We sell working ornaments for desks and window sills. We want a polished brass telescope with a second, smaller finder telescope on top, on a folding tripod, to sell 500 a year to people who will look through it as well as at it.

1. The main telescope shows the view upright, magnified at least 18 times and at least 12 m wide at 1 km. It focuses from 5 m to the horizon by finger and stays in focus when let go.
2. The finder shows at least 50 m at 1 km. Its picture may be upside down. It can be lined up with the main telescope.
3. The eye sits at least 10 mm behind either eyepiece.
4. The telescope is at most 500 mm long when closed. Everything together weighs under 3 kg.
5. It turns all the way round, tilts 30 degrees up and down, and stays where it is pointed.
6. With the telescope level, its line of sight is no higher than 450 mm above the table at the lowest setting and reaches at least 530 mm. At the lowest setting the feet stand inside a 340 mm circle.
7. The legs fold, without taking anything apart, into a bundle at most 140 mm across.
8. Each leg, set by finger, holds 40 N along its length. Pressing down with 5 N on either eyepiece must not tip the stand at its lowest setting.
9. The front lens can be covered when idle, because sills get sun, and the cover can't go astray.
10. It lives in dry rooms, is handled daily and must stay bright. It is for daylight views, never the sun. No outside equipment has to fit it.
11. The cost leaving the workshop should be about 220 euros.
12. The maker is a small brass workshop that works with lathes and solder. It has no budget for moulds, casting patterns or press dies, and it doesn't grind glass.

---

**Eighteen times, upright, in 500 mm**

The optics set the length, so I start there. A Galilean telescope is short and upright, but at 18 times with a 37 mm opening it shows only about 0.2 degrees, or 3.5 m at 1 km. Prisms would turn the image, but they need a boxed housing that spoils a round brass barrel and suits a lathe shop badly. That leaves a lens relay.

For the eyepiece I pair two 30 mm singlets, curved sides facing, 20.6 mm apart between the curves. That gives a focal length of 22.8 mm. If the relay only turned the image, 18 times would need a 411 mm objective, and the relay would add nearly four of its own 21.7 mm focal lengths, about 80 mm: 491 mm before the eyepiece. So the relay also enlarges, by about 1.6. A 310 mm objective then gives 310 / 22.8 x 1.6, about 22 times, in 433 mm closed. The pupil is 37 / 22 = 1.7 mm, enough for daylight.

The cost aim decides the glass. The objective is a bought cemented doublet, since its errors are magnified most. The relay and both eyepieces use one plain lens type in six places, 3,000 a year. The price is some colour at the edges.

The finder has a 125 mm singlet and the same two eyepiece lenses, but with 6.6 mm between the curves. At the telescope's 20.6 mm the eye would sit only 7.5 mm behind the cup, because the finder has no relay to throw its pupil back. Set closer, the pair has a focal length of 900 / (60 - 6.6) = 16.85 mm, and the pupil lies 16.85 x (1 - 6.6 / 30) + 16.85² / 125 = 15.4 mm behind the eye lens's principal plane. Less 1.8 mm of glass and 2 mm of cup, that leaves 11.6 mm, and about 10.5 mm for the edge of the view. The price is a second kind of field cell and more colour at the edges. The finder magnifies 125 / 16.85 = 7.4 times, inverted, with a cross-hair. Its 8 mm field stop shows 8 / 125, or 64 m at 1 km. Three screws in each of two rings aim it by about a degree.

**A focus that stays put**

Focusing at 5 m moves the image 310² / 4690 = 20.5 mm. I give 38 mm of stroke: 3.5 m takes 30 mm, and the rest covers differing eyes. One millimetre of draw is 1000 / 14.1² = 5 dioptres at the eye, so a plain pull tube is too coarse. A rack and pinion would need cut teeth and a housing. I choose a fluted sleeve round the 25 mm rear tube. A helical groove in its bore, 9 mm per turn, drives a 3 mm steel pin that stands in the relay's cell and passes through a straight slot in the tube. The helix rises at 9 / (π x 27.5), or 6 degrees, so it locks itself above a friction of about 0.1. The sleeve runs between the finder's two lower rings with 0.2 mm to spare, and their faces take its thrust.

The finder is less sensitive, about 3.5 dioptres per millimetre, and serves only for aiming, so its drawtube is simply pulled against a felt ring.

**Staying where it is pointed**

The head turns on a 10 mm spigot. A knob's point enters a groove there. It locks the turn when tight and still keeps the head on when slackened a couple of turns.

For tilt, a second lock knob would let the barrel drop whenever someone forgot it. I use constant friction: a 4 mm tongue under the barrel between two fibre washers, pressed by four disc springs with about 440 N. Two faces x 440 N x 0.22 x 3.9 mm gives 0.75 Nm, against an estimated imbalance of 0.47 Nm at most. The springs take up wear that a plain bolt would turn into slack.

**Legs that open together**

The leg angle is caught between two needs. At 25 degrees the feet would fill a 352 mm circle. At 15 degrees, 4.9 N on the drawn-out finder eyepiece would tip the stand. At 20.5 degrees the circle is 305 mm and tipping takes about 7.5 N.

Cords between the legs would let each leg wander. Three braces to a slider on the central column open all the legs at once, and a flange at the column's foot stops them at the same angle. With 40 N along a fully drawn leg on a slippery table, its brace pulls 49 N, under 5 MPa across its pivot hole.

For length, a tube inside a tube would put the clamp screw on a thin wall. I slide a 25 x 15 mm mahogany bar between two 12 mm brass tubes instead. A band is fixed to one tube. A knob in the band springs the other tube 0.6 mm, through a shoe, into a groove in the wood. At a friction of 0.3, 85 N on two faces holds 50 N. The travel is 200 mm, and 78 mm of wood still lies between the tubes when drawn right out.

The mass limit decides the tubes. Six solid rods would weigh 280 g each instead of 45 g and bring the total to 3.8 kg.

**Five hundred a year without dies**

Most round pieces are turned from free-cutting C360 bar, with walls near 1 mm and reliefs behind the threads. The column, the leg tubes and most of the optical tubes are drawn C260, which fixes their diameters. Bands, braces, foot plates and the finder's cover are cut from C260 strip, the bent ones with inside radii of at least one thickness. The hub is milled from 10 mm plate. The wood is sawn, grooved and varnished. Lenses, springs, rivets and standard screws are bought.

Most joints that never open are soft-soldered, which leaves tube and strip hard. Soldering comes before polishing and before the lacquer that is to keep the brass bright, which isn't in the model yet. The bores of the optical tubes are blackened or painted, but not painted where a drawtube slides.

A push-on cap with three felt pads covers the objective and hangs on a chain from the front collar.

The finder's front lens can focus the sun too. A cap on a chain would knock on the barrel, 11 mm below the finder tube, so a 36 mm brass disc swings aside on a shouldered screw at the top of the finder's rim. The disc weighs 13 g, and about 2 N under the screw's head would keep it up. The spring washer there presses much harder: at roughly 700 N per millimetre, 0.1 mm of squeeze gives 70 N. Two faces x 70 N x 0.2 x 2.3 mm is 64 Nmm, or 2 N from a finger at the disc's far edge, 33 mm from the screw. The washer's free height sets this and is still to be chosen by trial. If the washer ever slackens, the disc falls shut.

Assembly starts with the soldered groups, the barrel's in a jig. The hub is clamped between spigot and column, then the slider and end stop go on. Each leg is built, bolted to the hub and riveted to its brace. On the telescope, the baffle and objective go in first, then the front finder bracket, drawtube, pin, sleeve, rear bracket and finder. The telescope is bolted to the head, the cap is hung, and the finder is turned in its rings until its cover's screw is on top, then aimed.

**Against the brief**

- Main telescope: met by calculation at 22 times, upright, about 16 m at 1 km, and sharp from 3.5 m. Whether the focus stays put is to be tested.
- Finder: met at 64 m, with a degree of aim.
- Eye distance: met by calculation, at 19 mm on the telescope and 11.6 mm on the finder, where the edge of the view still leaves about 10.5 mm.
- Length and mass: met, 433 mm (440 mm with the cap and its eye) and 2.4 kg.
- Turning and tilt: met, all round and 35 degrees each way. Holding its aim is to be tested.
- Line of sight and feet: met, 404 to 591 mm, and 305 mm.
- Folded bundle: met, 124 mm across the knobs.
- Leg hold: estimated at 50 N, to be tested. Tipping: met by calculation at about 7.5 N.
- Cover: both lenses can be covered, by the telescope's cap on its chain and the finder's swinging disc. That the cap can't go astray is still open, because the chain is too soft. Finish: staying bright isn't shown. The brass is only polished so far, so a lacquer must be specified, with its wear under daily handling to be tested.
- Cost: not costed. The shared lens, stock tube, bought hardware and absence of dies serve it.
- Workshop limits: met in part, with no moulds, patterns or dies and all glass bought, though welding the bands, sawing and grooving the wood, and all the milling go beyond lathe and solder. The milling is not only the hub but also the flats and slots of ferrules, forks, swivel post, saddle, rear tube and the like. That work must be bought in, and the costing has to include it.

The weak spots are my own, and some still need work before release. The main view is narrow, 0.9 degrees. A few newtons at the eyepiece move the tilt, so the test of its aim must include focusing by finger. A pull of about 35 N opens the soft chain, so its links must be soldered shut or bent from harder wire. Several sliding fits rely on drawn tube as supplied, so the order must state the tube's tolerance. The finder's drawtube has 0.3 mm of play at its lip, and nothing is sealed against water.

design.py (build123d, millimetres) builds the pieces and their assembly, and ends with product, the parts list, where each made piece names the folder of its shop programs. Its other words: bodies: what moves as one, the first standing still; joins: how the copies of a body hold; joints: a tree, each at 0 in the pose drawn; flexible: thin and springy; stops: copies that meet at the end of a range; loops: pins that close a linkage; couples: gears, screws, belts and cables; order: each copy with the way it comes from, and how far; show: about six seconds of the product at work; in_place: wound, tied or threaded where it sits; yearly: how many are made in a year; spec: the ratings, loads, sizes and flows of such a product; lead: screwed in along its way. Part 1 of 2:

FILE: design.py
"""Twin-barrel brass telescope on a folding tripod."""
import math

from build123d import *


TILT, LEG_AZIMUTH, SPREAD = 6.5, 110, 20.5
FOCUS_OUT, FINDER_OUT = 11, 6.6

# Threads and fits
PITCH = {2: 0.4, 3: 0.5, 4: 0.7, 5: 0.8, 12: 1}  # by diameter; tube and lens threads are FINE
FINE, RELIEF, RUN_OUT, TAP_ROOM = 0.5, 1.1, 0.8, 2
SOLDER, PLAY, CLOSE_PLAY, GLUE = 0.1, 0.1, 0.05, 0.02  # on the diameter
EASE, BEVEL, ROUND = 0.3, 0.5, 0.8  # edges

# Hub, column and spreader
HUB_T, LUG_W, LUG_R, HUB_FILLET, LUG_CORNER, HUB_HOLE = 10, 30, 32, 8, 2, 12.2
HINGE_R, BOLT, BOLT_HOLE, STUD_L = 27, 4, 4.2, 46
WASHER_D, WASHER_BORE, WASHER_T = 9, 4.3, 0.8  # friction washers
COLUMN_D, COLUMN_L, COLUMN_THREAD, COLUMN_TAP = 14, 213, 12, 16
STOP_D, STOP_L, STOP_STUD = 20, 2, 8  # with the legs drawn right out, the folded braces land on this flange
SLIDER_D, SLIDER_H, SLIDER_FLAT, SLIDER_RING_AT = 19.5, 8, 9, 21.5
SLIDER_SLEEVE, SLIDER_L, SLIDER_BORE = 17, 28, 14.15  # two diameters long, so that one brace alone can't cock it
FORK_D, FORK_L, FORK_PIVOT, FORK_SLOT, FORK_FLOOR, FORK_PEG = 8, 14.5, 7, 2.2, 2.5, 4  # peg
BRACE_W, BRACE_T, RIVET, RIVET_HOLE = 8, 2, 2.5, 2.7

# Legs: lengths run down from the hinge
EAR_T, EAR_R, NECK_D = 3, 5, 12
FERRULE_D, FERRULE_TOP, FERRULE_END, TUBE_TOP = 14, 9, 28, 16
TUBE_D, TUBE_WALL, TUBE_END, PLUG_H, PLUG_L, PLUG_R = 12, 0.5, 306.5, 1.5, 3, 1
TUBE_Y = LUG_W / 2 + WASHER_T + EAR_T / 2
WOOD_W, WOOD_T, WOOD_END, GROOVE_R, WOOD_EDGE, HEEL_R, PILOT_DEPTH = 25, 15, 333, 6.3, 1, 2, 11
STRIP = 1.5
BAND_AT, BAND_W, BAND_INSIDE, BAND_R, BAND_GAP, BAND_KINK = 274, 11.5, 15.5, TUBE_D / 2, 4.5, 17
SEAM_Y = 12  # the strip's ends are welded together on the inner side
BAND_Y0, BAND_Y1 = -TUBE_Y - TUBE_D / 2, TUBE_Y + TUBE_D / 2 + BAND_GAP
BAND_APEX = -TUBE_Y - BAND_R / math.sin(math.radians(BAND_KINK))  # the strip narrows to hug the fixed tube
BAND_KINK_Y = BAND_APEX + BAND_INSIDE / 2 / math.tan(math.radians(BAND_KINK))
BAND_RIVET, BAND_RIVET_HOLE, BAND_RIVET_Z, BAND_RIVET_L = 2, 2.1, 2.6, 3  # they pin the band to its tube and are soldered in with it
BOSS_D, BOSS_L, BOSS_BACK = 8, 6, -3.5  # its flange pulls on the band's corners from inside
PAD_R, PAD_WRAP, PAD_TAIL = (TUBE_D + SOLDER) / 2, 90, 2  # through this shoe the knob springs the free tube into the wood's groove
KNOB_D, KNOB_T, KNOB_STEM = 15, 3, 18
LEG_TRAVEL, STOP_SCREW, STOP_HEAD, STOP_PILOT = 200, 2.2, 4.2, 1.6  # a screw head meets the band at full length
STOP_Y, RAMP, RAMP_ANGLE = -7, 5, 30  # folded, that head passes beside the slider's fork, and the wood's top rides up over it
STOP_AT = BAND_AT - BAND_W / 2 - STOP_HEAD / 2 - LEG_TRAVEL
PLATE_TOP, PLATE_SCREW_AT, PLATE_SCREW_Y, PLATE_SCREW, PLATE_HOLE, PLATE_PILOT = 311, 317, 5.5, 2.5, 2.9, 1.8
TIP_D, TIP_L, TIP_PEG = 6, 7, 3  # peg

# Head
COLLAR_D, COLLAR_H = 21, 8.5
SPIGOT_D, SPIGOT_L, SPIGOT_STUD, PAN_GROOVE_D, PAN_GROOVE_W = 10, 16, 23, 6, 4
DOG_D, DOG_L = 3.5, 2.5  # the pan knob's point keeps the head on until it is 2.5 turns loose
POST_D, POST_H, POST_BORE_L, LOCK_AT, PAN_SCREW = 19.5, 22.5, 17, 7, 5
YOKE_D, YOKE_FLATS, PIVOT_AT, YOKE_OVER, YOKE_DEPTH = 15, 12, 33, 5, 13.5
SWING, CROWN_W, LAND_FROM = 35, 3, 2  # at each end of the tilt the saddle's shoulder lies flat on a land of the cheeks
TONGUE_T, TONGUE_R, SHOULDER_AT, SHOULDER_D = 4, 6.5, 5.5, 15
SADDLE_D, SADDLE_NECK, SADDLE_RIM, SADDLE_TOP = 22, 8, 12.5, 16.5
FIBRE_D, FIBRE_BORE, FIBRE_T, YOKE_PLAY = 10, 5.2, 0.8, 0.2  # tilt washers
YOKE_SLOT = TONGUE_T + 2 * FIBRE_T + YOKE_PLAY
TILT_HEAD, TILT_NECK, NUT_FLATS = 8.5, 6.5, 7
# Disc springs under the tilt screw's head push a bush through one cheek, and press washers and tongue on the other
# with 440 N, which gives 0.75 Nm against 0.47 of imbalance; the screw is set in that cheek and the nut jams it
TILT_SCREW, TILT_HOLE, BUSH_HOLE, BUSH_PROUD, TILT_SHANK, TILT_THREAD, TILT_TAP = 5, 5.1, 7.5, 0.5, 20, 9.5, 6
BUSH_L = BUSH_PROUD + (YOKE_FLATS - YOKE_SLOT) / 2 + YOKE_PLAY
DISC_D, DISC_BORE, DISC_T, DISC_CONE, DISC_SQUEEZE = 10, 5.2, 0.5, 0.25, 0.12  # DIN 2093 A 10, two nested pairs rim to rim
DISC_STACK = 2 * (2 * DISC_T + DISC_CONE - DISC_SQUEEZE)
DRIVER_SLOT, DRIVER_DEPTH = 1, 1.2
TILT_STEPS = 3.5, 7.5, 10.5  # collar, neck and head end here
AXIS_H = 37

# Main telescope: places run along the optical axis from the tilt pivot
BARREL_D, BARREL_WALL, BARREL_REAR, BARREL_FRONT, BARREL_LAP = 45, 0.8, -54, 215, 7
TRIM_D, FRONT_COLLAR_L, FRONT_COLLAR_BORE, EYE_AT = 47.5, 25, 43.5, 218.5
CELL_AT = BARREL_FRONT - BARREL_LAP + FRONT_COLLAR_L
BEAD_D, BEAD_W, RIM_L, CELL_SPIGOT, CELL_SOCKET = 52, 2.5, 9, 10, 11
OBJECTIVE_D, OBJECTIVE_T, OBJECTIVE_R, APERTURE, OBJECTIVE_SEAT = 40, 8, (175, 490), 37, -6  # f 310
RETAINER_D, RETAINER_T, RETAINER_FLOOR, RETAINER_MOUTH, DEW_BORE = 41, 4, -2, 5, 43
BAFFLE_AT, BAFFLE_L, BAFFLE_T, BAFFLE_HOLE, BAFFLE_R = 80, 8, 0.5, 26, 1.5
REDUCER_WEB, REDUCER_NECK, REDUCER_L, REDUCER_SOCKET, REDUCER_BORE = 2, 28, 20, 16, 22
SMALL_D, SMALL_BORE, SMALL_THREAD, SMALL_TAP, SMALL_TRIM = 25, 21, 23.5, 7, 27.5  # rear tube and finder tube
REAR_END, REAR_FRONT = -175, BARREL_REAR - REDUCER_L + REDUCER_SOCKET
FRICTION_BEAD, FRICTION_SPIGOT = 2.5, 6
FELT_D, FELT_T, FELT_GRIP = 21, 3, 0.3  # soft wool felt, SAE F-13, squeezed by a tenth
DRAW_D, DRAW_BORE, DRAW_THREAD, LIP_D, STROKE = 18, 15, 5, 21.7, 38
SLEEVE_AT, SLEEVE_D, SLEEVE_L, GRIP_D, GRIP_L, SEAM_AT, SEAM_W, SEAM_D = -123, 30, 41.8, 32, 17, 14.5, 0.5, 29.4
FLUTES, FLUTE_D, FLUTE_DEPTH = 8, 6, 0.8
LEAD, HELIX_D, HELIX_W, PIN_ANGLE = 9, 27.5, 3.15, -90  # the sleeve's groove drives the drawtube by a pin
PIN_D, PIN_L, PIN_OUT, PIN_SLOT = 3, 8, 2.7, 3.1
KEEPER, KEEPER_HEAD, KEEPER_L, KEEPER_AT = 2, 4.5, 3, 2 * LEAD  # screws that keep the sleeve while the finder's rings are loose
KEEPER_GROOVE_D, KEEPER_GROOVE_W = 23.2, 3.15  # their tips run clear: the lower rings' faces take the focusing thrust
PIN_AT = SLEEVE_AT + STROKE / 2 - FOCUS_OUT

# Lenses and their cells: 22 times, upright, sharp from 3.5 m to infinity, eye 19 mm behind the eyecup; lens edges are 0.1 under their seats
LENS_D, LENS_EDGE, LENS_R, LENS_CLEAR = 12, 1.5, 15.5, 10.5  # f 30
LENS_THREAD, LENS_RING_T, LENS_SEAT, SPANNER_SLOT, SPANNER_DEPTH = 13, 2.5, 0.8, 1, 0.6
ERECTOR_GAP, ERECTOR_END, ERECTOR_STEP, ERECTOR_NOSE, APERTURE_STOP, STOP_WEB, LENS_WELL = 24, 15.5, 4, 16, 7, 6, 5
ERECTOR_WAIST = -14, -4
ERECTOR_RUN = SLEEVE_AT + STROKE / 2 + ERECTOR_STEP + 1  # the rear tube is bored for the cell as far as this
EYEPIECE_GAP, FIELD_STOP, FIELD_STOP_AT, FIELD_WEB, FIELD_FLANGE_D, FIELD_FLANGE, FIELD_MOUTH = 26, 8, 4.5, 0.8, 17.2, 1, 13.5
RETICLE_T = 1  # the finder's cross-hair is cemented on its field stop
FINDER_GAP, FINDER_STOP_AT = 12, 10.6  # the finder's eyepiece lenses sit closer, which moves its pupil back
EYECUP_L, EYECUP_RIM, EYECUP_WAIST, EYECUP_STEP, EYECUP_NECK, EYE_LENS_AT = 13, 3.5, 23, 11, 21, 2
EYECUP_FLARE_R, EYECUP_EDGE_R, EYECUP_CHAMFER, EYECUP_GAP = 14, 1.5, 1, 0.5
EYECUP_FLOOR = EYECUP_L - DRAW_THREAD
EYECUP_AT = REAR_END - FRICTION_BEAD - EYECUP_GAP - FOCUS_OUT - EYECUP_L
DRAW_AT = EYECUP_AT + EYECUP_FLOOR + FIELD_FLANGE
DRAW_L = PIN_AT - ERECTOR_END - DRAW_AT

# Finder: 7.4 times, inverted, 3.7 degrees of field round a cross-hair, eye 11.6 mm behind the eyecup; it has the telescope's eyepiece lenses, set closer
FINDER_H, FINDER_REAR, FINDER_FRONT, FINDER_THREAD = 46, -171, -42.5, 7.5
FINDER_RIM_L, FINDER_LIP, FINDER_LENS_D, FINDER_LENS_R, FINDER_APERTURE = 10, 1.5, 24, 64.6, 21  # f 125, lens sizes
FINDER_BORE, FINDER_LIP_D, FINDER_LIP_L, FINDER_SEAT = 23, 22.7, 6, 1.2
COVER_D, COVER_PIVOT, COVER_HOLE, COVER_RIM_D, COVER_RIM_T = 36, 15, 3.1, 34, 3  # a disc that swings aside on the finder's rim
COVER_SCREW, COVER_SHANK, COVER_HEAD, COVER_HEAD_T = 2, 3, 6, 2
COVER_SPRING_BORE, COVER_SPRING_T = 3.2, 0.5  # the spring washer is drawn flat, at its squeezed height
FINDER_DRAW_L = DRAW_THREAD - FIELD_FLANGE + FRICTION_BEAD + FRICTION_SPIGOT + STROKE + FINDER_LIP_L
FINDER_EYECUP_AT = FINDER_REAR - FRICTION_BEAD - FINDER_OUT - EYECUP_L
RING_D, RING_W, RING_SPACING, RING_SCREW, RING_SCREW_ANGLE, RING_SINK = 31, 6, 48, 3, 75, 4
AIM_BORE, AIM_ANGLES = 26, (0, -110, -220)  # three screws in each upper ring aim the finder by a degree
STANDOFF_D, STANDOFF_PEG, STANDOFF_PEG_L = 7, 4, 2.5
THUMB_D, THUMB_T, THUMB_STEM = 10, 2.5, 14.5
THUMB_POINT, DIMPLE_D, DIMPLE_HOLE = 1, 2.4, 1.5  # cone points seat in the rear tube, and so place and clamp the lower rings

# Cap and chain
CAP_D, CAP_H, CAP_FLOOR, CAP_LIP_D, CAP_LIP = 50.5, 8, 1.5, 51.5, 1.5
CAP_BORE, TAPE_T, TAPE_W, TAPE_ARC = 49.1, 1, 5, 18  # the objective cell's rim squeezes three felt pads by a fifth
EYE_D, EYE_H, EYE_HOLE, EYE_HOLE_AT, EYE_PEG, EYE_R = 5, 5.5, 3, 3, 2.5, 2.4
LINKS, WIRE, LOOP_R, LINK_NECK_R, LOOP_ANGLE, LINK_PLAY = 6, 1.5, 3.3, 2.2, 315, 0.02
LINK_NECK = math.degrees(math.acos(LINK_NECK_R / (LOOP_R + LINK_NECK_R)))
LOOP_AT = (LOOP_R + LINK_NECK_R) * math.sin(math.radians(LINK_NECK))
LINK_PITCH = 2 * LOOP_AT + 2 * LOOP_R - WIRE - LINK_PLAY


def sag(radius, d):
    """Height of a ball's cap that is d across."""
    return radius - math.sqrt(radius**2 - d**2 / 4)


def on_leg(out, down, lean=SPREAD):
    """Radius and height over the hinge of a point on a leg."""
    a = math.radians(lean)
    return HINGE_R + down * math.sin(a) + out * math.cos(a), out * math.sin(a) - down * math.cos(a)


HINGE_Z = TIP_D / 2 - on_leg(0, WOOD_END + STRIP + TIP_L - TIP_D / 2)[1]
HUB_TOP = HINGE_Z + HUB_T / 2
COLUMN_Z = HUB_TOP - HUB_T - COLUMN_L
BAND_PIVOT = -BAND_INSIDE / 2 - STRIP - FORK_PIVOT
BRACE_TOP = SLIDER_FLAT + FORK_PIVOT, COLUMN_Z + SLIDER_RING_AT
BRACE_FOOT = on_leg(BAND_PIVOT, BAND_AT)[0], HINGE_Z + on_leg(BAND_PIVOT, BAND_AT)[1]
BRACE_L = math.dist(BRACE_TOP, BRACE_FOOT)
# Folded, the wood lands on the noses of the slider's forks, two degrees before the braces reach dead centre
FOLDED = math.degrees(math.atan2(SLIDER_FLAT + FORK_L + WOOD_T / 2 - HINGE_R, BAND_AT - BRACE_L - FORK_D / 2 + ROUND))
FOLDED_FOOT = on_leg(BAND_PIVOT, BAND_AT, FOLDED)
SLIDER_TRAVEL = HINGE_Z + FOLDED_FOOT[1] + math.sqrt(BRACE_L**2 - (FOLDED_FOOT[0] - BRACE_TOP[0])**2) - BRACE_TOP[1]
POST_Z = HUB_TOP + COLLAR_H
PIVOT_Z = POST_Z + PIVOT_AT


# Features that the turned pieces share; all lie on the z axis
def rod(d, z0, z1, mode=Mode.ADD):
    with Locations((0, 0, (z0 + z1) / 2)):
        Cylinder(d / 2, abs(z1 - z0), mode=mode)


def bore(d, z0, z1):
    rod(d, z0, z1, Mode.SUBTRACT)


def groove(d, z0, z1):
    ring = Pos(Z=min(z0, z1)) * Solid.make_cylinder(d, abs(z1 - z0)).cut(Solid.make_cylinder(d / 2, abs(z1 - z0)))
    add(ring, mode=Mode.SUBTRACT)


def rims(part, *places):
    """The round edges at these (diameter, z)."""
    rounds = part.edges().filter_by(GeomType.CIRCLE)
    return [e for e in rounds if any(abs(2 * e.radius - d) < 0.01 and (e.arc_center - (0, 0, z)).length < 0.01 for d, z in places)]


def relief_width(d):
    return 2 if PITCH.get(d) == 1 else RELIEF


def stud(part, d, shoulder, tip):
    """A male thread with a chamfered start and a relief at its shoulder."""
    pitch = PITCH.get(d, FINE)
    rod(d, shoulder, tip)
    groove(d - 1.4 * pitch, shoulder, shoulder + math.copysign(relief_width(d), tip - shoulder))
    chamfer(rims(part, (d, tip)), 0.7 * pitch)


def socket(d, mouth, floor):
    """A female thread with a relief at its floor."""
    bore(d, mouth, floor)
    bore(d + 0.2, floor, floor + math.copysign(RELIEF, mouth - floor))


def cross_hole(d, z, y0=-50, y1=50, turn=0):
    """A hole along y, turned about z."""
    with Locations(Rot(0, 0, turn) * Pos(0, (y0 + y1) / 2, z) * Rot(90, 0, 0)):
        Cylinder(d / 2, abs(y1 - y0), mode=Mode.SUBTRACT)


def flats(across, z0, z1):
    with Locations((0, across / 2 + 10, (z0 + z1) / 2), (0, -across / 2 - 10, (z0 + z1) / 2)):
        Box(40, 20, z1 - z0, mode=Mode.SUBTRACT)


def slot(width, z0, z1):
    with Locations((0, 0, (z0 + z1) / 2)):
        Box(60, width, z1 - z0, mode=Mode.SUBTRACT)


def flat_ring(d, inside, thick):
    with BuildPart() as ring:
        rod(d, 0, thick)
        bore(inside, 0, thick)
    return ring.part


# Tripod
def make_hub():
    with BuildPart() as hub:
        with BuildSketch() as star:
            with PolarLocations(LUG_R / 2, 3):
                Rectangle(LUG_R, LUG_W)
            fillet(star.vertices().sort_by_distance((0, 0, 0))[:3], HUB_FILLET)
            fillet(star.vertices().sort_by_distance((0, 0, 0))[-6:], LUG_CORNER)
            Circle(HUB_HOLE / 2, mode=Mode.SUBTRACT)
        extrude(amount=HUB_T)
        with PolarLocations(HINGE_R, 3), Locations(Pos(Z=HUB_T / 2) * Rot(90, 0, 0)):
            Cylinder(BOLT_HOLE / 2, LUG_W, mode=Mode.SUBTRACT)
    return hub.part


def make_column():
    with BuildPart() as column:
        rod(COLUMN_D, 0, COLUMN_L)
        chamfer(rims(column, (COLUMN_D, 0)), EASE)
        bore(COLUMN_THREAD - PITCH[COLUMN_THREAD], 0, COLUMN_L)
        bore(COLUMN_THREAD, 0, COLUMN_TAP)
        bore(COLUMN_THREAD, COLUMN_L - COLUMN_TAP, COLUMN_L)
    return column.part


def make_end_stop():
    with BuildPart() as stop:
        rod(STOP_D, -STOP_L, 0)
        chamfer(stop.edges().filter_by(GeomType.CIRCLE), EASE)
        stud(stop, COLUMN_THREAD, 0, STOP_STUD)
    return stop.part


def make_slider():
    with BuildPart() as slider:
        with BuildSketch(Plane.XY.offset(SLIDER_RING_AT)):
            RegularPolygon(SLIDER_FLAT, 6, major_radius=False)
            Circle(SLIDER_D / 2, mode=Mode.INTERSECT)
        extrude(amount=SLIDER_H / 2, both=True)
        rod(SLIDER_SLEEVE, 0, SLIDER_L)
        bore(SLIDER_BORE, 0, SLIDER_L)
        for k in range(3):
            cross_hole(FORK_PEG, SLIDER_RING_AT, y0=0, turn=120 * k)
    return slider.part


def make_fork():
    with BuildPart() as fork:
        rod(FORK_D, 0, FORK_L)
        chamfer(rims(fork, (FORK_D, FORK_L)), ROUND)
        rod(FORK_PEG - SOLDER, -STRIP, 0)
        slot(FORK_SLOT, FORK_FLOOR, FORK_L)
        cross_hole(RIVET_HOLE, FORK_PIVOT)
    return fork.part


def make_brace():
    with BuildPart() as brace:
        with BuildSketch():
            SlotCenterToCenter(BRACE_L, BRACE_W)
            with GridLocations(BRACE_L, 0, 2, 1):
                Circle(RIVET_HOLE / 2, mode=Mode.SUBTRACT)
        extrude(amount=BRACE_T)
    return brace.part


def make_ferrule():
    with BuildPart() as ferrule:
        with BuildSketch(Plane.XZ):
            with BuildLine():
                ear = CenterArc((0, 0), EAR_R, 0, 90)
                Polyline(ear @ 1, (0, -FERRULE_TOP), (NECK_D / 2, -FERRULE_TOP), ear @ 0)
            make_face()
        revolve(axis=Axis.Z)
        flats(EAR_T, -FERRULE_TOP, EAR_R)
        rod(FERRULE_D, -FERRULE_END, -FERRULE_TOP)
        chamfer(rims(ferrule, (FERRULE_D, -FERRULE_TOP)), BEVEL)
        bore(TUBE_D + SOLDER, -FERRULE_END, -TUBE_TOP)
        cross_hole(BOLT_HOLE, 0)
    return ferrule.part


def leg_tube():
    rod(TUBE_D, -TUBE_END, -TUBE_TOP)
    bore(TUBE_D - 2 * TUBE_WALL, -TUBE_END, -TUBE_TOP)


def make_fixed_tube():
    with BuildPart() as tube:
        leg_tube()
        for z in (-BAND_RIVET_Z, BAND_RIVET_Z):
            cross_hole(BAND_RIVET_HOLE, z - BAND_AT, y1=0)
    return tube.part


def make_clamp_tube():
    with BuildPart() as tube:
        leg_tube()
    return tube.part


def make_tube_plug():
    with BuildPart() as plug:
        rod(TUBE_D, -PLUG_H, 0)
        fillet(rims(plug, (TUBE_D, -PLUG_H)), PLUG_R)
        rod(TUBE_D - 2 * TUBE_WALL - SOLDER, 0, PLUG_L)
    return plug.part


def make_band():
    half = BAND_INSIDE / 2
    with BuildPart() as band:
        with BuildSketch(mode=Mode.PRIVATE) as inside:
            Polygon((0, BAND_APEX), (half, BAND_KINK_Y), (half, BAND_Y1), (-half, BAND_Y1), (-half, BAND_KINK_Y), align=None)
            fillet(inside.vertices(), BAND_R)
        with BuildSketch():
            offset(inside.sketch, STRIP, mode=Mode.ADD)
            add(inside.sketch, mode=Mode.SUBTRACT)
        extrude(amount=BAND_W / 2, both=True)
        cross_hole(BOSS_D, 0, y0=0)
        cross_hole(FORK_PEG, 0, y0=0, turn=90)
        for z in (-BAND_RIVET_Z, BAND_RIVET_Z):
            cross_hole(BAND_RIVET_HOLE, z, y1=0)
    return band.part

def make_boss():
    """z = 0 is the band's outer face."""
    d = BOSS_D - SOLDER
    neck, rim = (-STRIP - sag(BAND_R, across - BAND_INSIDE + 2 * BAND_R) for across in (d, BAND_W))
    with BuildPart() as boss:
        rod(d, neck, BOSS_L)
        chamfer(rims(boss, (d, BOSS_L)), BEVEL)
        with Locations((0, 0, (neck + rim) / 2)):
            Cone(BAND_W / 2, d / 2, neck - rim)
        rod(BAND_W, BOSS_BACK, rim)
        bore(BOLT, BOSS_BACK, BOSS_L)
    return boss.part


def make_pressure_pad():
    """A bent strip; z is the tube's axis."""
    with BuildPart() as pad:
        with BuildSketch():
            with BuildLine():
                arcs = [CenterArc((0, 0), r, 90 - PAD_WRAP / 2, PAD_WRAP) for r in (PAD_R, PAD_R + STRIP)]
                for end, sign in ((0, -1), (1, 1)):
                    inner, outer, tail = arcs[0] @ end, arcs[1] @ end, (arcs[0] % end) * sign * PAD_TAIL
                    Polyline(inner, inner + tail, outer + tail, outer)
            make_face()
        extrude(amount=BAND_W / 2, both=True)
    return pad.part


def thumb_screw(head, thick, d, stem, point=None):
    with BuildPart() as screw:
        rod(head, -thick, 0)
        chamfer(screw.edges().filter_by(GeomType.CIRCLE), EASE)
        rod(d, 0, stem)
        chamfer(rims(screw, (d, stem)), point or 0.7 * PITCH[d])
    return screw.part


def make_knob():
    return thumb_screw(KNOB_D, KNOB_T, BOLT, KNOB_STEM)


def make_pan_knob():
    with BuildPart() as knob:
        add(thumb_screw(KNOB_D, KNOB_T, PAN_SCREW, KNOB_STEM - DOG_L, (PAN_SCREW - DOG_D) / 2))
        rod(DOG_D, 0, KNOB_STEM)
    return knob.part

def make_wooden_leg():
    with BuildPart() as leg:
        with BuildSketch(Plane.XY.offset(-WOOD_END)):
            RectangleRounded(WOOD_T, WOOD_W, WOOD_EDGE)
            with Locations((0, -TUBE_Y), (0, TUBE_Y)):
                Circle(GROOVE_R, mode=Mode.SUBTRACT)
        extrude(amount=WOOD_END - FERRULE_END)
        with BuildSketch(Plane.XZ):  # the heel clears the foot plate's bend
            with Locations((WOOD_T / 2, -WOOD_END)):
                Rectangle(2 * HEEL_R, 2 * HEEL_R)
            with Locations((WOOD_T / 2 - HEEL_R, HEEL_R - WOOD_END)):
                Circle(HEEL_R, mode=Mode.SUBTRACT)
        extrude(amount=WOOD_W, both=True, mode=Mode.SUBTRACT)
        with BuildSketch(Plane.XZ):
            with Locations((-WOOD_T / 2, -FERRULE_END)):
                Polygon((0, 0), (0, -RAMP / math.tan(math.radians(RAMP_ANGLE))), (RAMP, 0), align=None)
        extrude(amount=WOOD_W, both=True, mode=Mode.SUBTRACT)
        with Locations(*[Pos(WOOD_T / 2, y, -PLATE_SCREW_AT) * Rot(0, 90, 0) for y in (-PLATE_SCREW_Y, PLATE_SCREW_Y)]):
            Hole(PLATE_PILOT / 2, PILOT_DEPTH)
        with Locations(Pos(-WOOD_T / 2, STOP_Y, -STOP_AT) * Rot(0, -90, 0)):
            Hole(STOP_PILOT / 2, PILOT_DEPTH)
    return leg.part


def make_foot_plate():
    """The inside corner of the bend lies on the y axis."""
    with BuildPart() as plate:
        with BuildSketch(Plane.XZ) as side:
            Polygon((0, 0), (-WOOD_T, 0), (-WOOD_T, -STRIP), (STRIP, -STRIP), (STRIP, WOOD_END - PLATE_TOP), (0, WOOD_END - PLATE_TOP), align=None)
            fillet(side.vertices().sort_by_distance((STRIP, -STRIP, 0))[0], 2 * STRIP)
            fillet(side.vertices().sort_by_distance((0, 0, 0))[0], STRIP)
        extrude(amount=WOOD_W / 2, both=True)
        with Locations((-WOOD_T / 2, 0, 0)):
            Hole(TIP_PEG / 2, STRIP)
        with Locations(*[Pos(STRIP, y, WOOD_END - PLATE_SCREW_AT) * Rot(0, 90, 0) for y in (-PLATE_SCREW_Y, PLATE_SCREW_Y)]):
            CounterSinkHole(PLATE_HOLE / 2, PLATE_SCREW, STRIP, 90)
    return plate.part


def make_foot_tip():
    with BuildPart() as tip:
        with Locations((0, 0, TIP_D / 2 - TIP_L)):
            Sphere(TIP_D / 2)
        rod(TIP_D, TIP_D / 2 - TIP_L, 0)
        rod(TIP_PEG - SOLDER, 0, STRIP - SOLDER)
    return tip.part


# Head
def make_pan_spigot():
    with BuildPart() as spigot:
        rod(COLLAR_D, 0, COLLAR_H)
        rod(SPIGOT_D - CLOSE_PLAY, COLLAR_H, COLLAR_H + SPIGOT_L)
        chamfer(rims(spigot, (COLLAR_D, COLLAR_H), (SPIGOT_D - CLOSE_PLAY, COLLAR_H + SPIGOT_L)), BEVEL)
        groove(PAN_GROOVE_D, COLLAR_H + LOCK_AT - PAN_GROOVE_W / 2, COLLAR_H + LOCK_AT + PAN_GROOVE_W / 2)
        stud(spigot, COLUMN_THREAD, 0, -SPIGOT_STUD)
    return spigot.part


def cheek_top():
    """One side of a cheek's top about the pivot: crown, relief and land."""
    a = math.radians(SWING)
    land = [(SHOULDER_AT * math.sin(a) + s * math.cos(a), SHOULDER_AT * math.cos(a) - s * math.sin(a)) for s in (LAND_FROM, YOKE_D / 2)]
    return [(CROWN_W / 2, YOKE_OVER), *land]


def post_blank():
    with BuildPart() as blank:
        rod(POST_D, 0, POST_H)
        chamfer(blank.edges().filter_by(GeomType.CIRCLE), EASE)
        rod(YOKE_D, POST_H, PIVOT_AT + YOKE_OVER)
        bore(SPIGOT_D, 0, POST_BORE_L)
    return blank.part


def make_swivel_post():
    top = PIVOT_AT + YOKE_OVER
    with BuildPart() as post:
        add(post_blank())
        with BuildSketch(Plane.XZ):
            with Locations((0, PIVOT_AT)):
                Polygon(*cheek_top(), (cheek_top()[-1][0], YOKE_OVER), align=None)
            mirror(about=Plane.YZ)
        extrude(amount=YOKE_D, both=True, mode=Mode.SUBTRACT)
        flats(YOKE_FLATS, POST_H, top)
        slot(YOKE_SLOT, top - YOKE_DEPTH, top)
        cross_hole(BUSH_HOLE, PIVOT_AT, y0=0)
        cross_hole(TILT_SCREW, PIVOT_AT, y1=0)
        cross_hole(PAN_SCREW, LOCK_AT, y1=0)
    return post.part


def saddle_blank():
    with BuildPart() as blank:
        Sphere(TONGUE_R)
        rod(2 * TONGUE_R, 0, SHOULDER_AT)
        rod(SHOULDER_D, SHOULDER_AT, SADDLE_NECK)
        with Locations((0, 0, SADDLE_NECK)):
            Cone(SHOULDER_D / 2, SADDLE_D / 2, SADDLE_RIM - SADDLE_NECK, align=(Align.CENTER, Align.CENTER, Align.MIN))
        rod(SADDLE_D, SADDLE_RIM, SADDLE_TOP)
    return blank.part


def make_saddle():
    with BuildPart() as saddle:
        add(saddle_blank())
        flats(TONGUE_T, -TONGUE_R, SHOULDER_AT)
        with Locations(Pos(Z=AXIS_H) * Rot(0, 90, 0)):
            Cylinder((BARREL_D + SOLDER) / 2, 2 * SADDLE_D, mode=Mode.SUBTRACT)
        cross_hole(TILT_HOLE, 0)
    return saddle.part


def tilt_grip(part, face=0):
    collar, neck, head = TILT_STEPS
    rod(TILT_HEAD, -head, face)
    groove(TILT_NECK, -neck, -collar)
    chamfer(rims(part, (TILT_HEAD, -head), (TILT_HEAD, face)), EASE)


def make_tilt_screw():
    """z = 0 is the bush's outer end; the springs lie between it and the head."""
    tip = TILT_SHANK - DISC_STACK
    with BuildPart() as screw:
        tilt_grip(screw, -DISC_STACK)
        rod(TILT_SCREW, -DISC_STACK, tip)
        chamfer(rims(screw, (TILT_SCREW, tip)), 0.7 * PITCH[TILT_SCREW])
        slot(DRIVER_SLOT, -TILT_STEPS[2], DRIVER_DEPTH - TILT_STEPS[2])
    return screw.part


def make_tilt_bush():
    return flat_ring(BUSH_HOLE - PLAY, TILT_HOLE, BUSH_L)


def make_tilt_nut():
    with BuildPart() as nut:
        tilt_grip(nut)
        flats(NUT_FLATS, -TILT_STEPS[0], 0)
        bore(TILT_SCREW, -TILT_TAP, 0)
        bore(TILT_SCREW - PITCH[TILT_SCREW], -TILT_TAP - TAP_ROOM, 0)
    return nut.part


# Main telescope
def make_barrel():
    with BuildPart() as barrel:
        rod(BARREL_D, BARREL_REAR, BARREL_FRONT)
        bore(BARREL_D - 2 * BARREL_WALL, BARREL_REAR, BARREL_FRONT)
    return barrel.part


def make_baffle():
    d = BARREL_D - 2 * BARREL_WALL - PLAY
    with BuildPart() as baffle:
        rod(d, 0, BAFFLE_L)
        fillet(rims(baffle, (d, 0)), BAFFLE_R + BAFFLE_T)
        offset(amount=-BAFFLE_T, openings=baffle.faces().sort_by(Axis.Z)[-1])
        bore(BAFFLE_HOLE, 0, BAFFLE_T)
    return baffle.part


def make_front_collar():
    with BuildPart() as collar:
        rod(TRIM_D, 0, FRONT_COLLAR_L)
        chamfer(rims(collar, (TRIM_D, 0)), EASE)
        bore(FRONT_COLLAR_BORE, 0, FRONT_COLLAR_L)
        bore(BARREL_D + SOLDER, 0, BARREL_LAP)
        socket(BARREL_D, FRONT_COLLAR_L, FRONT_COLLAR_L - CELL_SOCKET)
        cross_hole(EYE_PEG, FRONT_COLLAR_L + EYE_AT - CELL_AT, y0=0, turn=90)
    return collar.part


def make_objective_cell():
    with BuildPart() as cell:
        rod(TRIM_D, 0, RIM_L)
        rod(BEAD_D, 0, BEAD_W)
        chamfer(rims(cell, (BEAD_D, 0), (BEAD_D, BEAD_W), (TRIM_D, RIM_L)), BEVEL)
        stud(cell, BARREL_D, 0, -CELL_SPIGOT)
        bore(APERTURE, -CELL_SPIGOT, RIM_L)
        bore(OBJECTIVE_D + PLAY, OBJECTIVE_SEAT, RIM_L)
        bore(RETAINER_D, RETAINER_FLOOR, RIM_L)
        bore(DEW_BORE, RETAINER_MOUTH, RIM_L)
    return cell.part


def lens_ring(d, inside, thick):
    with BuildPart() as ring:
        rod(d, 0, thick)
        bore(inside, 0, thick)
        chamfer(rims(ring, (d, 0)), EASE)
        slot(SPANNER_SLOT, thick - SPANNER_DEPTH, thick)
    return ring.part


def make_retaining_ring():
    return lens_ring(RETAINER_D, APERTURE, RETAINER_T)


def make_lens_ring():
    return lens_ring(LENS_THREAD, LENS_CLEAR, LENS_RING_T)


def make_reducer():
    with BuildPart() as reducer:
        rod(TRIM_D, -REDUCER_WEB, BARREL_LAP)
        rod(REDUCER_NECK, -REDUCER_L, 0)
        chamfer(rims(reducer, (TRIM_D, -REDUCER_WEB), (TRIM_D, BARREL_LAP), (REDUCER_NECK, -REDUCER_L)), EASE)
        bore(BARREL_D + SOLDER, 0, BARREL_LAP)
        bore(REDUCER_BORE, -REDUCER_L, 0)
        bore(SMALL_D + SOLDER, -REDUCER_L, REDUCER_SOCKET - REDUCER_L)
    return reducer.part


def small_tube(inside, rear, front):
    rod(SMALL_D, rear, front)
    bore(inside, rear, front)
    bore(SMALL_THREAD, rear, rear + SMALL_TAP + 2 * RUN_OUT)


DIMPLES = [Rot(0, 0, RING_SCREW_ANGLE) * Pos(SMALL_D / 2, 0, SLEEVE_AT + side * RING_SPACING / 2) * Rot(0, 90, 0) for side in (1, -1)]


def make_rear_tube():
    with BuildPart() as tube:
        small_tube(SMALL_BORE, REAR_END, REAR_FRONT)
        bore(LIP_D + PLAY, REAR_END, ERECTOR_RUN)
        with Locations(*DIMPLES):
            CounterSinkHole(DIMPLE_HOLE / 2, DIMPLE_D / 2, SMALL_D / 4, 90)
        for z in (SLEEVE_AT - KEEPER_AT, SLEEVE_AT + KEEPER_AT):
            groove(KEEPER_GROOVE_D, z - KEEPER_GROOVE_W / 2, z + KEEPER_GROOVE_W / 2)
        with BuildSketch(Plane.XZ):  # guide slot
            with Locations((0, SLEEVE_AT)):
                SlotOverall(STROKE + PIN_D, PIN_SLOT, rotation=90)
        extrude(amount=SMALL_D, mode=Mode.SUBTRACT)
    return tube.part


def sleeve_blank():
    end = SLEEVE_L / 2
    with BuildPart() as blank:
        rod(SLEEVE_D, -end, end)
        rod(GRIP_D, -GRIP_L / 2, GRIP_L / 2)
        chamfer(rims(blank, (GRIP_D, -GRIP_L / 2), (GRIP_D, GRIP_L / 2), (SLEEVE_D, -end), (SLEEVE_D, end)), EASE)
        for z in (-SEAM_AT, SEAM_AT):
            groove(SEAM_D, z - SEAM_W / 2, z + SEAM_W / 2)
        bore(SMALL_D + PLAY, -end, end)
    return blank.part


def make_focus_sleeve():
    with BuildPart() as turn:  # one turn of the square helical groove
        path = Helix(LEAD, LEAD, HELIX_D / 2, mode=Mode.PRIVATE)
        with BuildSketch(Plane.XZ):
            with Locations((HELIX_D / 2, 0)):
                Rectangle(2, HELIX_W, align=(Align.MAX, Align.CENTER))
        sweep(path=path, is_frenet=True)
    with BuildPart() as sleeve:
        add(sleeve_blank())
        with PolarLocations((GRIP_D + FLUTE_D) / 2 - FLUTE_DEPTH, FLUTES):
            Cylinder(FLUTE_D / 2, GRIP_L, mode=Mode.SUBTRACT)
        for k in range(-3, 3):
            add(Pos(Z=(k - 0.5) * LEAD) * turn.part, mode=Mode.SUBTRACT)
        with Locations(*[Pos(SLEEVE_D / 2, 0, z) * Rot(0, 90, 0) for z in (-KEEPER_AT, KEEPER_AT)]):
            CounterSinkHole(KEEPER / 2, KEEPER_HEAD / 2, KEEPER_L, 90)
    return sleeve.part


def make_friction_collar():
    with BuildPart() as collar:
        rod(SMALL_TRIM, -FRICTION_BEAD, 0)
        fillet(collar.edges().filter_by(GeomType.CIRCLE), ROUND)
        stud(collar, SMALL_THREAD, 0, FRICTION_SPIGOT)
        bore(DRAW_D + PLAY, -FRICTION_BEAD, FRICTION_SPIGOT)
        bore(FELT_D, FRICTION_SPIGOT - FELT_T, FRICTION_SPIGOT)
    return collar.part


def make_felt_ring():
    return flat_ring(FELT_D - CLOSE_PLAY, DRAW_D - FELT_GRIP, FELT_T)


def make_drawtube():
    with BuildPart() as tube:
        rod(DRAW_D, 0, DRAW_L)
        bore(DRAW_BORE, 0, DRAW_L)
        chamfer(rims(tube, (DRAW_D, 0), (DRAW_D, DRAW_L)), EASE)
    return tube.part


def lens_well(seat, mouth):
    """The seat of a small lens and the thread of its ring."""
    bore(LENS_D + PLAY, seat, mouth)
    bore(LENS_THREAD, seat + math.copysign(LENS_SEAT, mouth - seat), mouth)


def make_erector_cell():
    """Both lenses go in curved side first; two lands run in the rear tube, and the front one carries the guide pin."""
    rear = -ERECTOR_END - DRAW_THREAD
    with BuildPart() as cell:
        rod(LIP_D, rear, ERECTOR_STEP)
        rod(ERECTOR_NOSE, ERECTOR_STEP, ERECTOR_END)
        chamfer(rims(cell, (LIP_D, rear), (LIP_D, ERECTOR_STEP)), EASE)
        bore(APERTURE_STOP, rear, ERECTOR_END)
        for side in (-1, 1):
            bore(LENS_CLEAR, side * STOP_WEB / 2, side * ERECTOR_END)
            lens_well(side * ERECTOR_SEAT, side * ERECTOR_END)
        socket(DRAW_D, rear, -ERECTOR_END)
        groove(ERECTOR_NOSE, *ERECTOR_WAIST)
        cross_hole(PIN_D + GLUE, 0, y1=PIN_L - PIN_OUT - LIP_D / 2)
    return cell.part


def field_cell(seat, stop):
    """The lens's seat, and how far the field stop lies from it."""
    face = seat + stop + FIELD_WEB
    with BuildPart() as cell:
        rod(DRAW_BORE - 2 * PLAY, 0, face + RETICLE_T)
        rod(FIELD_FLANGE_D, 0, FIELD_FLANGE)
        bore(LENS_D + PLAY, face, face + RETICLE_T)
        bore(FIELD_STOP, 0, face)
        bore(LENS_CLEAR, 0, seat + stop)
        lens_well(seat, seat - LENS_WELL)
        bore(FIELD_MOUTH, 0, seat - LENS_WELL)
    return cell.part


def make_field_cell():
    return field_cell(FIELD_LENS_AT, FIELD_STOP_AT)


def make_finder_field_cell():
    return field_cell(FINDER_FIELD_AT, FINDER_STOP_AT)


def make_eyecup():
    with BuildPart() as cup:
        with BuildSketch(Plane.XZ):
            with BuildLine():
                flare = RadiusArc((SMALL_TRIM / 2, EYECUP_RIM), (EYECUP_WAIST / 2, EYECUP_STEP), EYECUP_FLARE_R)
                Polyline(flare @ 1, (0, EYECUP_STEP), (0, 0), (SMALL_TRIM / 2, 0), flare @ 0)
            make_face()
        revolve(axis=Axis.Z)
        fillet(rims(cup, (SMALL_TRIM, 0)), EYECUP_EDGE_R)
        rod(EYECUP_NECK, EYECUP_STEP, EYECUP_L)
        bore(LENS_CLEAR, 0, EYECUP_L)
        chamfer(rims(cup, (LENS_CLEAR, 0)), EYECUP_CHAMFER)
        lens_well(EYE_LENS_AT, EYECUP_FLOOR)
        socket(DRAW_D, EYECUP_L, EYECUP_FLOOR)
    return cup.part


# Finder
def make_finder_tube():
    with BuildPart() as tube:
        small_tube(FINDER_BORE, FINDER_REAR, FINDER_FRONT)
        chamfer(rims(tube, (SMALL_D, FINDER_FRONT)), EASE)
    return tube.part


def make_finder_rim():
    """z = 0 is the lip that holds the lens."""
    rear = FINDER_LIP - FINDER_RIM_L
    with BuildPart() as rim:
        rod(SMALL_TRIM, rear, FINDER_LIP)
        rod(COVER_RIM_D, FINDER_LIP - COVER_RIM_T, FINDER_LIP)
        chamfer(rims(rim, (SMALL_TRIM, rear), (COVER_RIM_D, FINDER_LIP - COVER_RIM_T), (COVER_RIM_D, FINDER_LIP)), EASE)
        bore(FINDER_APERTURE, rear, FINDER_LIP)
        bore(FINDER_LENS_D + PLAY, rear, 0)
        socket(SMALL_D, rear, -FINDER_SEAT)
        with Locations((COVER_PIVOT, 0, FINDER_LIP - COVER_RIM_T / 2)):
            Cylinder(COVER_SCREW / 2, COVER_RIM_T, mode=Mode.SUBTRACT)
    return rim.part

def make_finder_cover():
    with BuildPart() as cover:
        rod(COVER_D, 0, STRIP)
        chamfer(cover.edges().filter_by(GeomType.CIRCLE), EASE)
        with Locations((-COVER_PIVOT, 0, STRIP / 2)):
            Cylinder(COVER_HOLE / 2, STRIP, mode=Mode.SUBTRACT)
    return cover.part


def make_cover_screw():
    """z = 0 is the rim's face, where the shoulder stops."""
    head = STRIP + COVER_SPRING_T
    with BuildPart() as screw:
        rod(COVER_HEAD, head, head + COVER_HEAD_T)
        chamfer(rims(screw, (COVER_HEAD, head + COVER_HEAD_T)), EASE)
        slot(DRIVER_SLOT, head + COVER_HEAD_T - DRIVER_DEPTH, head + COVER_HEAD_T)
        rod(COVER_SHANK, 0, head)
        stud(screw, COVER_SCREW, 0, -COVER_RIM_T)
    return screw.part


def make_finder_drawtube():
    with BuildPart() as tube:
        rod(DRAW_D, 0, FINDER_DRAW_L)
        rod(FINDER_LIP_D, FINDER_DRAW_L - FINDER_LIP_L, FINDER_DRAW_L)
        chamfer(rims(tube, (DRAW_D, 0), (FINDER_LIP_D, FINDER_DRAW_L)), EASE)
        bore(DRAW_BORE, 0, FINDER_DRAW_L)
    return tube.part


AIM_HOLES = [Rot(0, 0, 90 + angle) * Pos(X=RING_D / 2) * Rot(0, 90, 0) for angle in AIM_ANGLES]


def finder_ring(inside, post_angle):
    with BuildPart() as ring:
        rod(RING_D, -RING_W / 2, RING_W / 2)
        chamfer(ring.edges().filter_by(GeomType.CIRCLE), EASE)
        bore(inside, -RING_W / 2, RING_W / 2)
        cross_hole(STANDOFF_PEG, 0, y0=0, turn=post_angle - 90)
    return ring.part


def make_lower_ring():
    with BuildPart() as ring:
        add(finder_ring(SMALL_D + PLAY, 90 - RING_SCREW_ANGLE))
        cross_hole(RING_SCREW, 0, y0=0)
    return ring.part


def make_upper_ring():
    with BuildPart() as ring:
        add(finder_ring(AIM_BORE, 270 - RING_SCREW_ANGLE))
        with Locations(*AIM_HOLES):
            CounterSinkHole(RING_SCREW / 2, RING_SINK / 2, RING_W, 90)
    return ring.part


def make_finder_post():
    half = (FINDER_H - RING_D) / 2
    with BuildPart() as post:
        rod(STANDOFF_D, -half, half)
        rod(STANDOFF_PEG - SOLDER, -half - STANDOFF_PEG_L, half + STANDOFF_PEG_L)
    return post.part


def make_thumbscrew():
    return thumb_screw(THUMB_D, THUMB_T, RING_SCREW, THUMB_STEM, THUMB_POINT)


# Cap and chain
def make_cap():
    with BuildPart() as cap:
        rod(CAP_D, -CAP_H, 0)
        rod(CAP_LIP_D, -CAP_LIP, 0)
        chamfer(rims(cap, (CAP_LIP_D, 0), (CAP_D, -CAP_H)), EASE)
        bore(CAP_BORE, -CAP_H, -CAP_FLOOR)
        bore(EYE_PEG, -CAP_FLOOR, 0)
    return cap.part


def make_chain_eye():
    with BuildPart() as eye:
        rod(EYE_D, 0, EYE_H)
        fillet(rims(eye, (EYE_D, EYE_H)), EYE_R)
        rod(EYE_PEG - SOLDER, -CAP_FLOOR, 0)
        cross_hole(EYE_HOLE, EYE_HOLE_AT)
    return eye.part

def make_chain_link():
    """Jack chain: two loops at right angles."""
    with BuildPart() as link:
        for plane in (Plane.YZ, Plane.XZ.rotated((180, 0, 0))):
            with BuildLine(plane):
                neck = JernArc((0, 0), (0, 1), LINK_NECK_R, -LINK_NECK)
                JernArc(neck @ 1, neck % 1, LOOP_R, LOOP_ANGLE)
            with BuildSketch():
                Circle(WIRE / 2)
            sweep()
    return link.part


# Bought parts
def lens(d, edge, front, rear=0):
    """Its lower rim lies on z = 0; a rear radius of 0 is flat."""
    with BuildPart() as glass:
        with BuildSketch(Plane.XZ):
            with BuildLine():
                top = TangentArc((0, edge + sag(front, d)), (d / 2, edge), tangent=(1, 0))
                low = TangentArc((0, -sag(rear, d)), (d / 2, 0), tangent=(1, 0)) if rear else Line((0, 0), (d / 2, 0))
                Line(top @ 0, low @ 0)
                Line(top @ 1, low @ 1)
            make_face()
        revolve(axis=Axis.Z)
    return glass.part


def rise(radius, d, touch):
    """How far a lens face stands over its rim at the diameter where a seat or ring touches it."""
    return sag(radius, d) - sag(radius, touch)


OBJECTIVE_EDGE = OBJECTIVE_T - sum(sag(r, OBJECTIVE_D) for r in OBJECTIVE_R)
OBJECTIVE_AT = CELL_AT + OBJECTIVE_SEAT + rise(OBJECTIVE_R[1], OBJECTIVE_D, APERTURE)
LENS_RIM = LENS_EDGE + rise(LENS_R, LENS_D, LENS_CLEAR)
ERECTOR_SEAT = ERECTOR_GAP / 2 - LENS_RIM
FIELD_LENS_AT = EYE_LENS_AT + EYEPIECE_GAP - EYECUP_FLOOR
FINDER_FIELD_AT = EYE_LENS_AT + FINDER_GAP - EYECUP_FLOOR
RETICLE_AT = FINDER_FIELD_AT + FINDER_STOP_AT + FIELD_WEB


def make_reticle():
    with BuildPart() as reticle:
        rod(LENS_D, 0, RETICLE_T)
    return reticle.part


def make_disc_spring():
    """Unloaded, its rim on z = 0."""
    with BuildPart() as disc:
        with BuildSketch(Plane.XZ):
            Polygon((DISC_D / 2, 0), (DISC_D / 2, DISC_T), (DISC_BORE / 2, DISC_CONE + DISC_T), (DISC_BORE / 2, DISC_CONE), align=None)
        revolve(axis=Axis.Z)
    return disc.part


def make_cap_felt():
    with BuildPart() as pad:
        with BuildSketch(Plane.XZ):
            with Locations((CAP_BORE / 2 - TAPE_T, 0)):
                Rectangle(TAPE_T - GLUE, TAPE_W, align=Align.MIN)
        revolve(axis=Axis.Z, revolution_arc=TAPE_ARC)
    return pad.part


def make_hinge_stud():
    with BuildPart() as bolt:
        rod(BOLT, -STUD_L, 0)
    return bolt.part


def make_guide_pin():
    with BuildPart() as pin:
        rod(PIN_D, 0, PIN_L)
        chamfer(pin.edges().filter_by(GeomType.CIRCLE), EASE)
    return pin.part


def make_dome_nut():
    with BuildPart() as nut:
        with BuildSketch():
            RegularPolygon(3.5, 6, major_radius=False)
        extrude(amount=3.2)
        rod(6.6, 3.2, 4.7)
        with Locations((0, 0, 4.7)):
            Sphere(3.3, arc_size1=0, align=(Align.CENTER, Align.CENTER, Align.MIN))
        bore(BOLT, 0, 4.8)
    return nut.part


def rivet(d, grip):
    """Snap heads, 1.75 d across and 0.6 d high."""
    with BuildPart() as pin:
        with BuildSketch(Plane.XZ):
            with BuildLine():
                head = TangentArc((0, 0.6 * d), (1.75 * d / 2, 0), tangent=(1, 0))
                tail = TangentArc((0, -grip - 0.6 * d), (1.75 * d / 2, -grip), tangent=(1, 0))
                Polyline(head @ 1, (d / 2, 0), (d / 2, -grip), tail @ 1)
                Line(head @ 0, tail @ 0)
            make_face()
        revolve(axis=Axis.Z)
    return pin.part


def make_band_rivet():
    with BuildPart() as pin:
        add(rivet(BAND_RIVET, BAND_RIVET_L))
        split(bisect_by=Plane.XY.offset(-BAND_RIVET_L))
    return pin.part


def make_stop_screw():
    with BuildPart() as screw:
        rod(STOP_HEAD, 0, 1.8)
        fillet(rims(screw, (STOP_HEAD, 1.8)), 0.8)
        rod(STOP_SCREW, -9.5, 0)
        slot(0.6, 1.1, 1.8)
    return screw.part


def countersunk(d, head, length):
    with Locations((0, 0, (d - head) / 4)):
        Cone(d / 2, head / 2, (head - d) / 2)
    rod(d, -length, 0)


def make_wood_screw():
    with BuildPart() as screw:
        countersunk(PLATE_SCREW, 2 * PLATE_SCREW, 12)
        slot(0.6, -0.6, 0)
    return screw.part


def make_sleeve_screw():
    with BuildPart() as screw:
        countersunk(KEEPER, KEEPER_HEAD, KEEPER_L)
        with BuildSketch():
            RegularPolygon(1.3 / 2, 6, major_radius=False)
        extrude(amount=-0.8, mode=Mode.SUBTRACT)
    return screw.part


def make_ring_screw():
    with BuildPart() as screw:
        rod(RING_SCREW, -3, 0)
        chamfer(rims(screw, (RING_SCREW, -3)), EASE)
        with BuildSketch():
            RegularPolygon(1.5 / 2, 6, major_radius=False)
        extrude(amount=-1.2, mode=Mode.SUBTRACT)
    return screw.part


# Where things stand. A leg's x points outward, its z up along it; the telescope's z is the optical axis, its x is up.
TO_X, TO_Y, FROM_X, FROM_Y, FLIP = Rot(0, 90, 0), Rot(-90, 0, 0), Rot(0, -90, 0), Rot(90, 0, 0), Rot(180, 0, 0)
SPOKES = [Rot(0, 0, LEG_AZIMUTH + 120 * k) for k in range(3)]
LEGS = [spoke * Pos(HINGE_R, 0, HINGE_Z) * Rot(0, -SPREAD, 0) for spoke in SPOKES]
BANDS = [leg * Pos(Z=-BAND_AT) for leg in LEGS]
BRACE_SLOPE = math.degrees(math.asin((BRACE_TOP[1] - BRACE_FOOT[1]) / BRACE_L))
BRACES = [spoke * Pos(BRACE_TOP[0], 0, BRACE_TOP[1]) * Rot(0, BRACE_SLOPE, 0) for spoke in SPOKES]
PAD_Y = TUBE_Y + PAD_R + STRIP
TILT_BUSH = Pos(0, YOKE_FLATS / 2 + BUSH_PROUD, PIVOT_Z) * FROM_Y
PIVOT = Pos(0, -YOKE_PLAY / 2, PIVOT_Z) * Rot(0, -TILT, 0)
SCOPE = PIVOT * Pos(Z=AXIS_H) * TO_X * Rot(0, 0, 180)
FINDER = SCOPE * Pos(X=FINDER_H)
FINDER_RIM = FINDER * Pos(Z=FINDER_FRONT + LENS_EDGE + rise(FINDER_LENS_R, FINDER_LENS_D, FINDER_APERTURE))
COVER = FINDER_RIM * Pos(COVER_PIVOT, 0, FINDER_LIP)
SLEEVE = SCOPE * Pos(Z=SLEEVE_AT) * Rot(0, 0, PIN_ANGLE - 360 * ((PIN_AT - SLEEVE_AT) / LEAD - 0.5))
BRACKETS = [SCOPE * Pos(Z=SLEEVE_AT + side * RING_SPACING / 2) for side in (1, -1)]
LOWER_RINGS = [at * Rot(0, 0, RING_SCREW_ANGLE - 90) for at in BRACKETS]
UPPER_RINGS = [at * Pos(X=FINDER_H) * Rot(0, 0, RING_SCREW_ANGLE - 90) for at in BRACKETS]
COLLARS = [SCOPE * Pos(Z=REAR_END), FINDER * Pos(Z=FINDER_REAR)]
EYECUPS = [SCOPE * Pos(Z=EYECUP_AT), FINDER * Pos(Z=FINDER_EYECUP_AT)]
ERECTOR = SCOPE * Pos(Z=PIN_AT)
EYE_LENSES = [cup * at for cup, gap in zip(EYECUPS, (EYEPIECE_GAP, FINDER_GAP)) for at in (Pos(Z=EYE_LENS_AT), Pos(Z=EYE_LENS_AT + gap) * FLIP)]
ERECTOR_LENSES = [ERECTOR * Pos(Z=-ERECTOR_GAP / 2), ERECTOR * Pos(Z=ERECTOR_GAP / 2) * FLIP]
THUMB_Y = SMALL_D / 2 - (DIMPLE_D - RING_SCREW) / 2 - THUMB_POINT + THUMB_STEM
TOP_EYE = SCOPE * Pos(-TRIM_D / 2, 0, EYE_AT) * FROM_X
HOOK = Pos((TOP_EYE * Pos(Z=EYE_HOLE_AT)).position)
EYE_LIPS = EYE_D - 2 * sag(EYE_R, EYE_HOLE + 2 * (EYE_HOLE_AT - EYE_H + EYE_R))  # a loop rests on the two lips of the eye's hole
LOOP_DROP = LOOP_R + LOOP_AT + (EYE_HOLE - WIRE) / 2 - sag(LOOP_R - WIRE / 2, EYE_LIPS) - LINK_PLAY
CHAIN = [HOOK * Pos(Z=-LOOP_DROP - k * LINK_PITCH) for k in range(LINKS)]
CAP = CHAIN[-1] * Pos(Z=-LOOP_DROP - EYE_HOLE_AT)

if __name__ == "__main__":
    fork, ferrule, plug, knob, eye, link = make_fork(), make_ferrule(), make_tube_plug(), make_knob(), make_chain_eye(), make_chain_link()
    washer, nut, small_ring = flat_ring(WASHER_D, WASHER_BORE, WASHER_T), make_dome_nut(), make_lens_ring()
    assembly = Compound(children=[
        SPOKES[0] * Pos(Z=HUB_TOP - HUB_T) * make_hub(),  # Hub-1
        Pos(Z=HUB_TOP) * make_pan_spigot(),  # Pan spigot-1
        Pos(Z=COLUMN_Z) * make_column(),  # Column-1
        Pos(Z=COLUMN_Z) * make_end_stop(),  # End stop-1
        SPOKES[0] * Pos(Z=COLUMN_Z) * Rot(0, 0, -90) * make_slider(),  # Slider-1
        *[at * Pos(-BAND_INSIDE / 2 - STRIP, 0, 0) * FROM_X * fork for at in BANDS],  # Fork
